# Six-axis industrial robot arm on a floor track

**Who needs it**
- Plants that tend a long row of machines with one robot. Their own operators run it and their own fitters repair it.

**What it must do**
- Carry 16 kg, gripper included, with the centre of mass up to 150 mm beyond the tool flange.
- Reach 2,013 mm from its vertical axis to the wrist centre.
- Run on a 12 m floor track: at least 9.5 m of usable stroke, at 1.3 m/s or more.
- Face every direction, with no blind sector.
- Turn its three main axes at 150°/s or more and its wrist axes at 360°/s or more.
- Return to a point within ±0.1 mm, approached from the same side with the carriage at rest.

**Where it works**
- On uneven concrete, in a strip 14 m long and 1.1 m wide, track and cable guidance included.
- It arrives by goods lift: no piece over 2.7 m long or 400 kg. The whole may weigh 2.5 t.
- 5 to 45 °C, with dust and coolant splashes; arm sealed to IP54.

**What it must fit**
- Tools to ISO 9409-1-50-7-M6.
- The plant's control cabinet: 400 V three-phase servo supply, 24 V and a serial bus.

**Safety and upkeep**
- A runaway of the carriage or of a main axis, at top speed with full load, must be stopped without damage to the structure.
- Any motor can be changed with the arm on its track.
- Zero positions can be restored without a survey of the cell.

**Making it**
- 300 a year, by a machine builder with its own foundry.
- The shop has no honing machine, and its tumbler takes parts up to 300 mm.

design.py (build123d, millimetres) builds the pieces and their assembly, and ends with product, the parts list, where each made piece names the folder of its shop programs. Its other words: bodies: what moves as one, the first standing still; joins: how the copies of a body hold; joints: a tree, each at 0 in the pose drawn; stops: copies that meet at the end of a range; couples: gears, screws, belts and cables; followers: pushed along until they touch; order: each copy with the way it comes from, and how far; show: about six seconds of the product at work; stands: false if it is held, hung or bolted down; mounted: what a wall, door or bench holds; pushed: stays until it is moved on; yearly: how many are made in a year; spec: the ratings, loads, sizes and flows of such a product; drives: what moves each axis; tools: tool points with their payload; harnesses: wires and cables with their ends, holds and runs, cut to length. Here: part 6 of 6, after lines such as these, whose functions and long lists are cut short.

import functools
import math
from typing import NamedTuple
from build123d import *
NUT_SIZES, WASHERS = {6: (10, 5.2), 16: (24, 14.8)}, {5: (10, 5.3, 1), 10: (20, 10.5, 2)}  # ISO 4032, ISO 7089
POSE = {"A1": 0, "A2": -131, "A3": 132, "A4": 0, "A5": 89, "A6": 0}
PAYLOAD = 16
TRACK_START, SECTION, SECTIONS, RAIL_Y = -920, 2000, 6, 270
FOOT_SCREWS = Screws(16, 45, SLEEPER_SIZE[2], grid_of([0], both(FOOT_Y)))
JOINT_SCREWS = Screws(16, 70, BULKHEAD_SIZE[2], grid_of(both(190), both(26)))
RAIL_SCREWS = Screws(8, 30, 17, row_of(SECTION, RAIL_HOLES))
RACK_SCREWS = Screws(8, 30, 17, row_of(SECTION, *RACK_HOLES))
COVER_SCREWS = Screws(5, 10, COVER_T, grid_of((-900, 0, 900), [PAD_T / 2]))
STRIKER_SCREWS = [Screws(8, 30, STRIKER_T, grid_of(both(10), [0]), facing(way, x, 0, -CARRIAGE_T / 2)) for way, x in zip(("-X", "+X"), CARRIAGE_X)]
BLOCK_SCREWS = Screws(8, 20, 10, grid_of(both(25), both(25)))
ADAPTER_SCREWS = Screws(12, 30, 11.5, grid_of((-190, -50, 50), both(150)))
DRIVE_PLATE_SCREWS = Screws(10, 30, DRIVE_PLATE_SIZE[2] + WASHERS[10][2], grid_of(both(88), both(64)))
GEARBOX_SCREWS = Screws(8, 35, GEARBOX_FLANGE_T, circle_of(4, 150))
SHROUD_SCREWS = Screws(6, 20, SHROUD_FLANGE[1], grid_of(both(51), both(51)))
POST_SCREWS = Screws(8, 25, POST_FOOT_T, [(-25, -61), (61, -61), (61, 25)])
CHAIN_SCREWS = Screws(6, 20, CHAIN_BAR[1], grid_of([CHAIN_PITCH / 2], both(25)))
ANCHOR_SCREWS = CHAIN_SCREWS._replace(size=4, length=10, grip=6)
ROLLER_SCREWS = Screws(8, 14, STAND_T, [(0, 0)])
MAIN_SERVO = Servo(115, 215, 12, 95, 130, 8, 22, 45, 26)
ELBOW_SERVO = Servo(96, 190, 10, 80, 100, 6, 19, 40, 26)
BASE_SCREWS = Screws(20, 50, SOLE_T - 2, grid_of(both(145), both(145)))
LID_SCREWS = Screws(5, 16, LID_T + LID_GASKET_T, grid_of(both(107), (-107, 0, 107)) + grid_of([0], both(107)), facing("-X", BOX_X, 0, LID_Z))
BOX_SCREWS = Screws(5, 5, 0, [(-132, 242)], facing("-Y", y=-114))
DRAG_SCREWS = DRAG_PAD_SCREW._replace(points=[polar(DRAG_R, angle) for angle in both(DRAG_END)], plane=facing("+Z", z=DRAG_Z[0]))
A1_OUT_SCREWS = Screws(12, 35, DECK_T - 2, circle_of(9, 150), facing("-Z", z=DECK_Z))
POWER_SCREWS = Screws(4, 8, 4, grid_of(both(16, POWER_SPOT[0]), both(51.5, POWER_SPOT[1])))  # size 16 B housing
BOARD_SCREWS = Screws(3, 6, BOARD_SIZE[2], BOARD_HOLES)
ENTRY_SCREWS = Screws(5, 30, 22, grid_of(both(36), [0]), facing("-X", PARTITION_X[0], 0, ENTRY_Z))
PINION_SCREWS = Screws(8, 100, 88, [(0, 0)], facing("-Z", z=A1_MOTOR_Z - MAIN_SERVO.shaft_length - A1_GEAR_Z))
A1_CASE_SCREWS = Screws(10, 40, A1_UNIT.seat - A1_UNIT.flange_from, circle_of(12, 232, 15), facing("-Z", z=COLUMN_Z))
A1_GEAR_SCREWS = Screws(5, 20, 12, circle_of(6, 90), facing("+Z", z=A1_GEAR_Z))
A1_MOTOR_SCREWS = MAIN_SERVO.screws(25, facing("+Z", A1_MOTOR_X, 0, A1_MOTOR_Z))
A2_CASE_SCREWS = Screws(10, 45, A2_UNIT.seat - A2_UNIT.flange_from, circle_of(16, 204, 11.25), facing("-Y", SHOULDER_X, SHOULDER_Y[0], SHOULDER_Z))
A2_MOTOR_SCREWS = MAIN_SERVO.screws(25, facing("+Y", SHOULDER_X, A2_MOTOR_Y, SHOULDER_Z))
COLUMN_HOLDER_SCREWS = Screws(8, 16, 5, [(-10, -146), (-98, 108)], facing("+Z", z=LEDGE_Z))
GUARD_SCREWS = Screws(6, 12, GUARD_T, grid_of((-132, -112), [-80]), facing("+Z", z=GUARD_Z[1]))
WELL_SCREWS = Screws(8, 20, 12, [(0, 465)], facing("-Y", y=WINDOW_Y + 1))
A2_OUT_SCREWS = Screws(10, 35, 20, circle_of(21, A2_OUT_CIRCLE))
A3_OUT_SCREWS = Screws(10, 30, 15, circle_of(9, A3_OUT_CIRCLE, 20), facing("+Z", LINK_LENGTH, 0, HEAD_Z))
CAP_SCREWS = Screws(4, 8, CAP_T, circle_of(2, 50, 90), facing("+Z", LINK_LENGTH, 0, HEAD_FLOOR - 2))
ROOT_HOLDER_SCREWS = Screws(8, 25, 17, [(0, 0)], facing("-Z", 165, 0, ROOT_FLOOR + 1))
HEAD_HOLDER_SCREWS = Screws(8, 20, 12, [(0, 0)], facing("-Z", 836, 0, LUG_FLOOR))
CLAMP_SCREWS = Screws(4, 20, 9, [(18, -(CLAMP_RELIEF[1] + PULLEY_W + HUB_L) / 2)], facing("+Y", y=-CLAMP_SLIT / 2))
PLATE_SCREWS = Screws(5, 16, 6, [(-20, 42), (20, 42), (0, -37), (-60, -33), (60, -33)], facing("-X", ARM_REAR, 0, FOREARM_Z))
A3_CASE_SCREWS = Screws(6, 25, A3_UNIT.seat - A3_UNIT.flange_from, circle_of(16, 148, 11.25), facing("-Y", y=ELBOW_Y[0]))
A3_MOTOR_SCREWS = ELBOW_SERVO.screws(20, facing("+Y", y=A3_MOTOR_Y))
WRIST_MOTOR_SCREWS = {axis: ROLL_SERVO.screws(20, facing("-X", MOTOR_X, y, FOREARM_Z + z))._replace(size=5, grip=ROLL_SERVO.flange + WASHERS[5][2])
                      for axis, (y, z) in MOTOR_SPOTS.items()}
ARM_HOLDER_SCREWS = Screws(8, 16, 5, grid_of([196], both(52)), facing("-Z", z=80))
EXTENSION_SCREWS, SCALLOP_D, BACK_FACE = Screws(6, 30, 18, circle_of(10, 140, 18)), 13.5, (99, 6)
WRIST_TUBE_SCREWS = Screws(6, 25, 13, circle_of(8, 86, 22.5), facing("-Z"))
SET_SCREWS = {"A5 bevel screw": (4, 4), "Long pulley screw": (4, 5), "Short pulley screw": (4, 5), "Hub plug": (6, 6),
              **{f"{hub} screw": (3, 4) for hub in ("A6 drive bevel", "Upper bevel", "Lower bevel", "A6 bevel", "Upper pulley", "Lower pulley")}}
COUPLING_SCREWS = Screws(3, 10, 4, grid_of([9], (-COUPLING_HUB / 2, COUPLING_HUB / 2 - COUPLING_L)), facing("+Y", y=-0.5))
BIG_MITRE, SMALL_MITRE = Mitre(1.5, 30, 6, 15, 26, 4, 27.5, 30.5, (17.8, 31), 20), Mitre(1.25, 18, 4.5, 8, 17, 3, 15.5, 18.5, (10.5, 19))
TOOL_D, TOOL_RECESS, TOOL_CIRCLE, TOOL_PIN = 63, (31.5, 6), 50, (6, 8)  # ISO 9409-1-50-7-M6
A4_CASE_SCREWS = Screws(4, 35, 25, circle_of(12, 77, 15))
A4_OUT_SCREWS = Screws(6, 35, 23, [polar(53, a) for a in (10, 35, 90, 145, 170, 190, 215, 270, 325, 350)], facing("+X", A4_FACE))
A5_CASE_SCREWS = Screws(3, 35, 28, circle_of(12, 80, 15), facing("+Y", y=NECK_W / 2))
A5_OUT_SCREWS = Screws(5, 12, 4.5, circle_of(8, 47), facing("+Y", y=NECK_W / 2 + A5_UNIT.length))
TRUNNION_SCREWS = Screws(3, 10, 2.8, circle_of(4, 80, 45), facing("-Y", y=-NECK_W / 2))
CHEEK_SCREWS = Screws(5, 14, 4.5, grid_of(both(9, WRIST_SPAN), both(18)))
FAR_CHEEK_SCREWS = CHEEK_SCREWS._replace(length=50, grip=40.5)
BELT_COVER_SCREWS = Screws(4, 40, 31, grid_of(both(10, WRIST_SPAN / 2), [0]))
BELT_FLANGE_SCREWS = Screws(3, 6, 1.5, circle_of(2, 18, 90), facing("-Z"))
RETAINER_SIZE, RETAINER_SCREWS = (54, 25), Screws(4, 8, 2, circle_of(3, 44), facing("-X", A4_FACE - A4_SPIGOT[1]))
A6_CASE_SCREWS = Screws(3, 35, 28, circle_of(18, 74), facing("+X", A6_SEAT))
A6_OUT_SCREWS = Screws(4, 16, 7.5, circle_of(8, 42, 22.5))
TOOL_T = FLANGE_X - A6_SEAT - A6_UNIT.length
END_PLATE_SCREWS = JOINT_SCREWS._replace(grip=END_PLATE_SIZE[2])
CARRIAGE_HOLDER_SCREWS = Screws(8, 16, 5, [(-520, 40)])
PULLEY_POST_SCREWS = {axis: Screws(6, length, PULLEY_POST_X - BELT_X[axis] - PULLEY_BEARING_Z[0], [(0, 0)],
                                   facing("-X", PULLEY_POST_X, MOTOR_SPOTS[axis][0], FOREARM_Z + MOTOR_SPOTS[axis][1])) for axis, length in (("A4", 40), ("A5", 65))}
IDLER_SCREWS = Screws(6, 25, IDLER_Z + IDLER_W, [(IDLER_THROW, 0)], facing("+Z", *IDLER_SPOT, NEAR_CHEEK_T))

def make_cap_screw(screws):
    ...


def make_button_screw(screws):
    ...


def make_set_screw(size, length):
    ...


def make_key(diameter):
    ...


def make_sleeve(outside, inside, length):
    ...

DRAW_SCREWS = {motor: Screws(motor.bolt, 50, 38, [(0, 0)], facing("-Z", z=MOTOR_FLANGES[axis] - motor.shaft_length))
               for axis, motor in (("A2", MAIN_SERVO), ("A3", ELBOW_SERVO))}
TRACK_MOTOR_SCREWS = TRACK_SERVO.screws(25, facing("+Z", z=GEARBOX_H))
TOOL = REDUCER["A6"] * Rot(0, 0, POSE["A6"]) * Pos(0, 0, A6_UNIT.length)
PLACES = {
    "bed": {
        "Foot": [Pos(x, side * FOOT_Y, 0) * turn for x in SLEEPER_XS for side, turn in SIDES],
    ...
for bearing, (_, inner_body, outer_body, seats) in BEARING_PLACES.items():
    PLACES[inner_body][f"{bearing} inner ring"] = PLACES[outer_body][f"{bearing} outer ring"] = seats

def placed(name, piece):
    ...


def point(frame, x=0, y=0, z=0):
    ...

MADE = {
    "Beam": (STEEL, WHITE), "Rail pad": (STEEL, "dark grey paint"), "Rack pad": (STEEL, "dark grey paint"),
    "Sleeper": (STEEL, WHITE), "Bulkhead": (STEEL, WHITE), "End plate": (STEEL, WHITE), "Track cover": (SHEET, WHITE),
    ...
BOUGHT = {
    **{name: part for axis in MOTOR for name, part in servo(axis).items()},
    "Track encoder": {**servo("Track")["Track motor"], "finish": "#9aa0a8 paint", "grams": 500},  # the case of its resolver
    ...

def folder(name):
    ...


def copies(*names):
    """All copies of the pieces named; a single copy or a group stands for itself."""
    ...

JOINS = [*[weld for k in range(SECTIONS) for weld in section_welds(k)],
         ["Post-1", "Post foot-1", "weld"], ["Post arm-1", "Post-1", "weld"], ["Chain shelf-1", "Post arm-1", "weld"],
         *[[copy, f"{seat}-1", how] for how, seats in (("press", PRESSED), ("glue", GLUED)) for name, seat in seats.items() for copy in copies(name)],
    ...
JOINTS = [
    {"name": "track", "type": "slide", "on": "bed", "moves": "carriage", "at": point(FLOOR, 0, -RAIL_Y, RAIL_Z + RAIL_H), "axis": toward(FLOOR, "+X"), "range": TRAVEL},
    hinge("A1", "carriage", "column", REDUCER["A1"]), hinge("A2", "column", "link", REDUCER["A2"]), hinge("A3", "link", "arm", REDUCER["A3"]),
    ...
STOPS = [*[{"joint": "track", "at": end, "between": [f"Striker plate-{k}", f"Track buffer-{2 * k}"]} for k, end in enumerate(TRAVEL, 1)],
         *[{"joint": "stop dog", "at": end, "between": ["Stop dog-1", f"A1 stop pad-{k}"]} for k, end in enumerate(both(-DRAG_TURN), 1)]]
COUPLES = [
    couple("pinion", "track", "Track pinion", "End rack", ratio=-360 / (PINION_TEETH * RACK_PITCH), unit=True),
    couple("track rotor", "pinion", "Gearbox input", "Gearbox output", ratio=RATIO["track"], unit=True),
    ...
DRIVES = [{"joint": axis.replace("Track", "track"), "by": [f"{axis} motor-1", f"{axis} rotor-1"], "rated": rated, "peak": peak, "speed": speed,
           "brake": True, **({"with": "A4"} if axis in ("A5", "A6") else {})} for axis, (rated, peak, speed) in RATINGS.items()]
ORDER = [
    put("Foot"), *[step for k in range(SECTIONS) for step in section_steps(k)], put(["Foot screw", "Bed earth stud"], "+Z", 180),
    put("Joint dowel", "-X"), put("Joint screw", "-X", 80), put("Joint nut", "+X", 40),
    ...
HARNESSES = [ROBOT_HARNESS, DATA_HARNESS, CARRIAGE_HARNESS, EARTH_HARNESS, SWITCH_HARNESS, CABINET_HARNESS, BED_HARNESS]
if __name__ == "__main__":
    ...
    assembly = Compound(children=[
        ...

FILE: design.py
        *placed("Lower bevel key", make_key(SMALL_MITRE.bore)),  # Lower bevel key
        *placed("A6 bevel key", make_key(SMALL_MITRE.bore)),  # A6 bevel key
        *placed("Upper pulley key", make_key(SMALL_MITRE.bore)),  # Upper pulley key
        *placed("Lower pulley key", make_key(SMALL_MITRE.bore)),  # Lower pulley key
        *placed("Drive plate washer", make_sleeve(*WASHERS[10])),  # Drive plate washer
        *placed("Wrist motor washer", make_sleeve(*WASHERS[5])),  # Wrist motor washer
        *placed("Foot screw", make_cap_screw(FOOT_SCREWS)),  # Foot screw
        *placed("Joint screw", make_cap_screw(JOINT_SCREWS)),  # Joint screw
        *placed("Rail screw", make_cap_screw(RAIL_SCREWS)),  # Rail screw
        *placed("Rack screw", make_cap_screw(RACK_SCREWS)),  # Rack screw
        *placed("Block screw", make_cap_screw(BLOCK_SCREWS)),  # Block screw
        *placed("Adapter screw", make_cap_screw(ADAPTER_SCREWS)),  # Adapter screw
        *placed("Drive plate screw", make_cap_screw(DRIVE_PLATE_SCREWS)),  # Drive plate screw
        *placed("Gearbox screw", make_cap_screw(GEARBOX_SCREWS)),  # Gearbox screw
        *placed("Track motor screw", make_cap_screw(TRACK_MOTOR_SCREWS)),  # Track motor screw
        *placed("Post screw", make_cap_screw(POST_SCREWS)),  # Post screw
        *placed("Base screw", make_cap_screw(BASE_SCREWS)),  # Base screw
        *placed("Motor socket screw", make_cap_screw(POWER_SCREWS)),  # Motor socket screw
        *placed("Board screw", make_cap_screw(BOARD_SCREWS)),  # Board screw
        *placed("Well holder screw", make_cap_screw(WELL_SCREWS)),  # Well holder screw
        *placed("A1 gear screw", make_cap_screw(A1_GEAR_SCREWS)),  # A1 gear screw
        *placed("A1 pinion screw", make_cap_screw(PINION_SCREWS)),  # A1 pinion screw
        *placed("A1 case screw", make_cap_screw(A1_CASE_SCREWS)),  # A1 case screw
        *placed("A2 case screw", make_cap_screw(A2_CASE_SCREWS)),  # A2 case screw
        *placed("A3 case screw", make_cap_screw(A3_CASE_SCREWS)),  # A3 case screw
        *placed("A4 case screw", make_cap_screw(A4_CASE_SCREWS)),  # A4 case screw
        *placed("A5 case screw", make_cap_screw(A5_CASE_SCREWS)),  # A5 case screw
        *placed("A6 case screw", make_cap_screw(A6_CASE_SCREWS)),  # A6 case screw
        *placed("A1 output screw", make_cap_screw(A1_OUT_SCREWS)),  # A1 output screw
        *placed("A2 output screw", make_cap_screw(A2_OUT_SCREWS)),  # A2 output screw
        *placed("A3 output screw", make_cap_screw(A3_OUT_SCREWS)),  # A3 output screw
        *placed("A4 output screw", make_cap_screw(A4_OUT_SCREWS)),  # A4 output screw
        *placed("A5 output screw", make_cap_screw(A5_OUT_SCREWS)),  # A5 output screw
        *placed("A6 output screw", make_cap_screw(A6_OUT_SCREWS)),  # A6 output screw
        *placed("A1 motor screw", make_cap_screw(A1_MOTOR_SCREWS)),  # A1 motor screw
        *placed("A2 motor screw", make_cap_screw(A2_MOTOR_SCREWS)),  # A2 motor screw
        *placed("A3 motor screw", make_cap_screw(A3_MOTOR_SCREWS)),  # A3 motor screw
        *placed("Wrist motor screw", make_cap_screw(WRIST_MOTOR_SCREWS["A6"])),  # Wrist motor screw
        *placed("Motor plate screw", make_cap_screw(PLATE_SCREWS)),  # Motor plate screw
        *placed("Extension screw", make_cap_screw(EXTENSION_SCREWS)),  # Extension screw
        *placed("Wrist tube screw", make_cap_screw(WRIST_TUBE_SCREWS)),  # Wrist tube screw
        *placed("Trunnion screw", make_cap_screw(TRUNNION_SCREWS)),  # Trunnion screw
        *placed("Near cheek screw", make_cap_screw(CHEEK_SCREWS)),  # Near cheek screw
        *placed("Far cheek screw", make_cap_screw(FAR_CHEEK_SCREWS)),  # Far cheek screw
        *placed("Belt cover screw", make_cap_screw(BELT_COVER_SCREWS)),  # Belt cover screw
        *placed("Upper flange screw", make_cap_screw(BELT_FLANGE_SCREWS)),  # Upper flange screw
        *placed("Lower flange screw", make_cap_screw(BELT_FLANGE_SCREWS)),  # Lower flange screw
        *placed("End plate screw", make_cap_screw(END_PLATE_SCREWS)),  # End plate screw
        *placed("Striker screw", make_cap_screw(STRIKER_SCREWS[0])),  # Striker screw
        *placed("A2 draw screw", make_cap_screw(DRAW_SCREWS[MAIN_SERVO])),  # A2 draw screw
        *placed("A3 draw screw", make_cap_screw(DRAW_SCREWS[ELBOW_SERVO])),  # A3 draw screw
        *placed("A4 post screw", make_cap_screw(PULLEY_POST_SCREWS["A4"])),  # A4 post screw
        *placed("A5 post screw", make_cap_screw(PULLEY_POST_SCREWS["A5"])),  # A5 post screw
        *placed("Outer pulley screw", make_cap_screw(CLAMP_SCREWS)),  # Outer pulley screw
        *placed("Middle pulley screw", make_cap_screw(CLAMP_SCREWS)),  # Middle pulley screw
        *placed("Coupling screw", make_cap_screw(COUPLING_SCREWS)),  # Coupling screw
        *placed("Carriage holder screw", make_button_screw(CARRIAGE_HOLDER_SCREWS)),  # Carriage holder screw
        *placed("Column holder screw", make_button_screw(COLUMN_HOLDER_SCREWS)),  # Column holder screw
        *placed("Arm holder screw", make_button_screw(ARM_HOLDER_SCREWS)),  # Arm holder screw
        *placed("Track cover screw", make_button_screw(COVER_SCREWS)),  # Track cover screw
        *placed("Roller screw", make_button_screw(ROLLER_SCREWS)),  # Roller screw
        *placed("Chain anchor screw", make_button_screw(ANCHOR_SCREWS)),  # Chain anchor screw
        *placed("Chain screw", make_button_screw(CHAIN_SCREWS)),  # Chain screw
        *placed("Lid screw", make_button_screw(LID_SCREWS)),  # Lid screw
        *placed("Guard screw", make_button_screw(GUARD_SCREWS)),  # Guard screw
        *placed("Elbow cap screw", make_button_screw(CAP_SCREWS)),  # Elbow cap screw
        *placed("Root holder screw", make_button_screw(ROOT_HOLDER_SCREWS)),  # Root holder screw
        *placed("Head holder screw", make_button_screw(HEAD_HOLDER_SCREWS)),  # Head holder screw
        *placed("Retainer screw", make_button_screw(RETAINER_SCREWS)),  # Retainer screw
        *placed("Idler screw", make_button_screw(IDLER_SCREWS)),  # Idler screw
        *placed("Base gland screw", make_cap_screw(ENTRY_SCREWS)),  # Base gland screw
        *placed("Pinion guard screw", make_button_screw(SHROUD_SCREWS)),  # Pinion guard screw
        *placed("A1 pad screw", make_button_screw(DRAG_SCREWS)),  # A1 pad screw
        *placed("Box screw", make_button_screw(BOX_SCREWS)),  # Box screw
        *placed("Hub plug", make_set_screw(*SET_SCREWS["Hub plug"])),  # Hub plug
        *placed("A5 bevel screw", make_set_screw(*SET_SCREWS["A5 bevel screw"])),  # A5 bevel screw
        *placed("A6 drive bevel screw", make_set_screw(*SET_SCREWS["A6 drive bevel screw"])),  # A6 drive bevel screw
        *placed("Upper bevel screw", make_set_screw(*SET_SCREWS["Upper bevel screw"])),  # Upper bevel screw
        *placed("Lower bevel screw", make_set_screw(*SET_SCREWS["Lower bevel screw"])),  # Lower bevel screw
        *placed("A6 bevel screw", make_set_screw(*SET_SCREWS["A6 bevel screw"])),  # A6 bevel screw
        *placed("Long pulley screw", make_set_screw(*SET_SCREWS["Long pulley screw"])),  # Long pulley screw
        *placed("Short pulley screw", make_set_screw(*SET_SCREWS["Short pulley screw"])),  # Short pulley screw
        *placed("Upper pulley screw", make_set_screw(*SET_SCREWS["Upper pulley screw"])),  # Upper pulley screw
        *placed("Lower pulley screw", make_set_screw(*SET_SCREWS["Lower pulley screw"])),  # Lower pulley screw
    ])

product = {
    "name": "Six-axis industrial robot arm on a linear track",
    "yearly": 300,
    "pieces": {**{name: {"folder": folder(name), "material": material, "finish": finish} for name, (material, finish) in MADE.items()}, **BOUGHT},
    "bodies": {body: copies(*pieces) for body, pieces in PLACES.items()},
    "joins": JOINS,
    "joints": JOINTS,
    "couples": COUPLES,
    "stops": STOPS,
    "followers": [{"joint": "stop dog", "between": ["Stop dog-1", "A1 stop pin-1"], "pushed": True}],
    "drives": DRIVES,
    "tools": [{"on": "Tool flange-1", "at": point(TOOL, z=TOOL_T), "payload_kg": PAYLOAD}],
    "harnesses": HARNESSES,
    "order": ORDER,
    "show": [{"move": {"track": 1500, "A2": -POSE["A2"] - 80, "A3": -45, "A5": -80}, "seconds": 2},
             {"move": {"A1": -50, "A2": 75, "A3": -60, "A4": 90, "A5": -30, "A6": 180}, "seconds": 1.5},
             {"move": {"track": 2400, "A1": 45, "A4": -90, "A5": -140, "A6": -180}, "seconds": 2},
             {"move": {"track": 0, "A1": 0, "A2": 0, "A3": 0, "A4": 0, "A5": 0, "A6": 0}, "seconds": 2.6}],
    "stands": False,
    "mounted": copies("Foot", "Stand leg", "Chain tray", "Tray foot"),  # on floor anchors, which belong to the hall
    "spec": {"grams": 1000 * (255 + 130 * SECTIONS * SECTION // 1000 + 180), "mates": [["Tool flange-1", f"PCD {TOOL_CIRCLE}"]]},
}
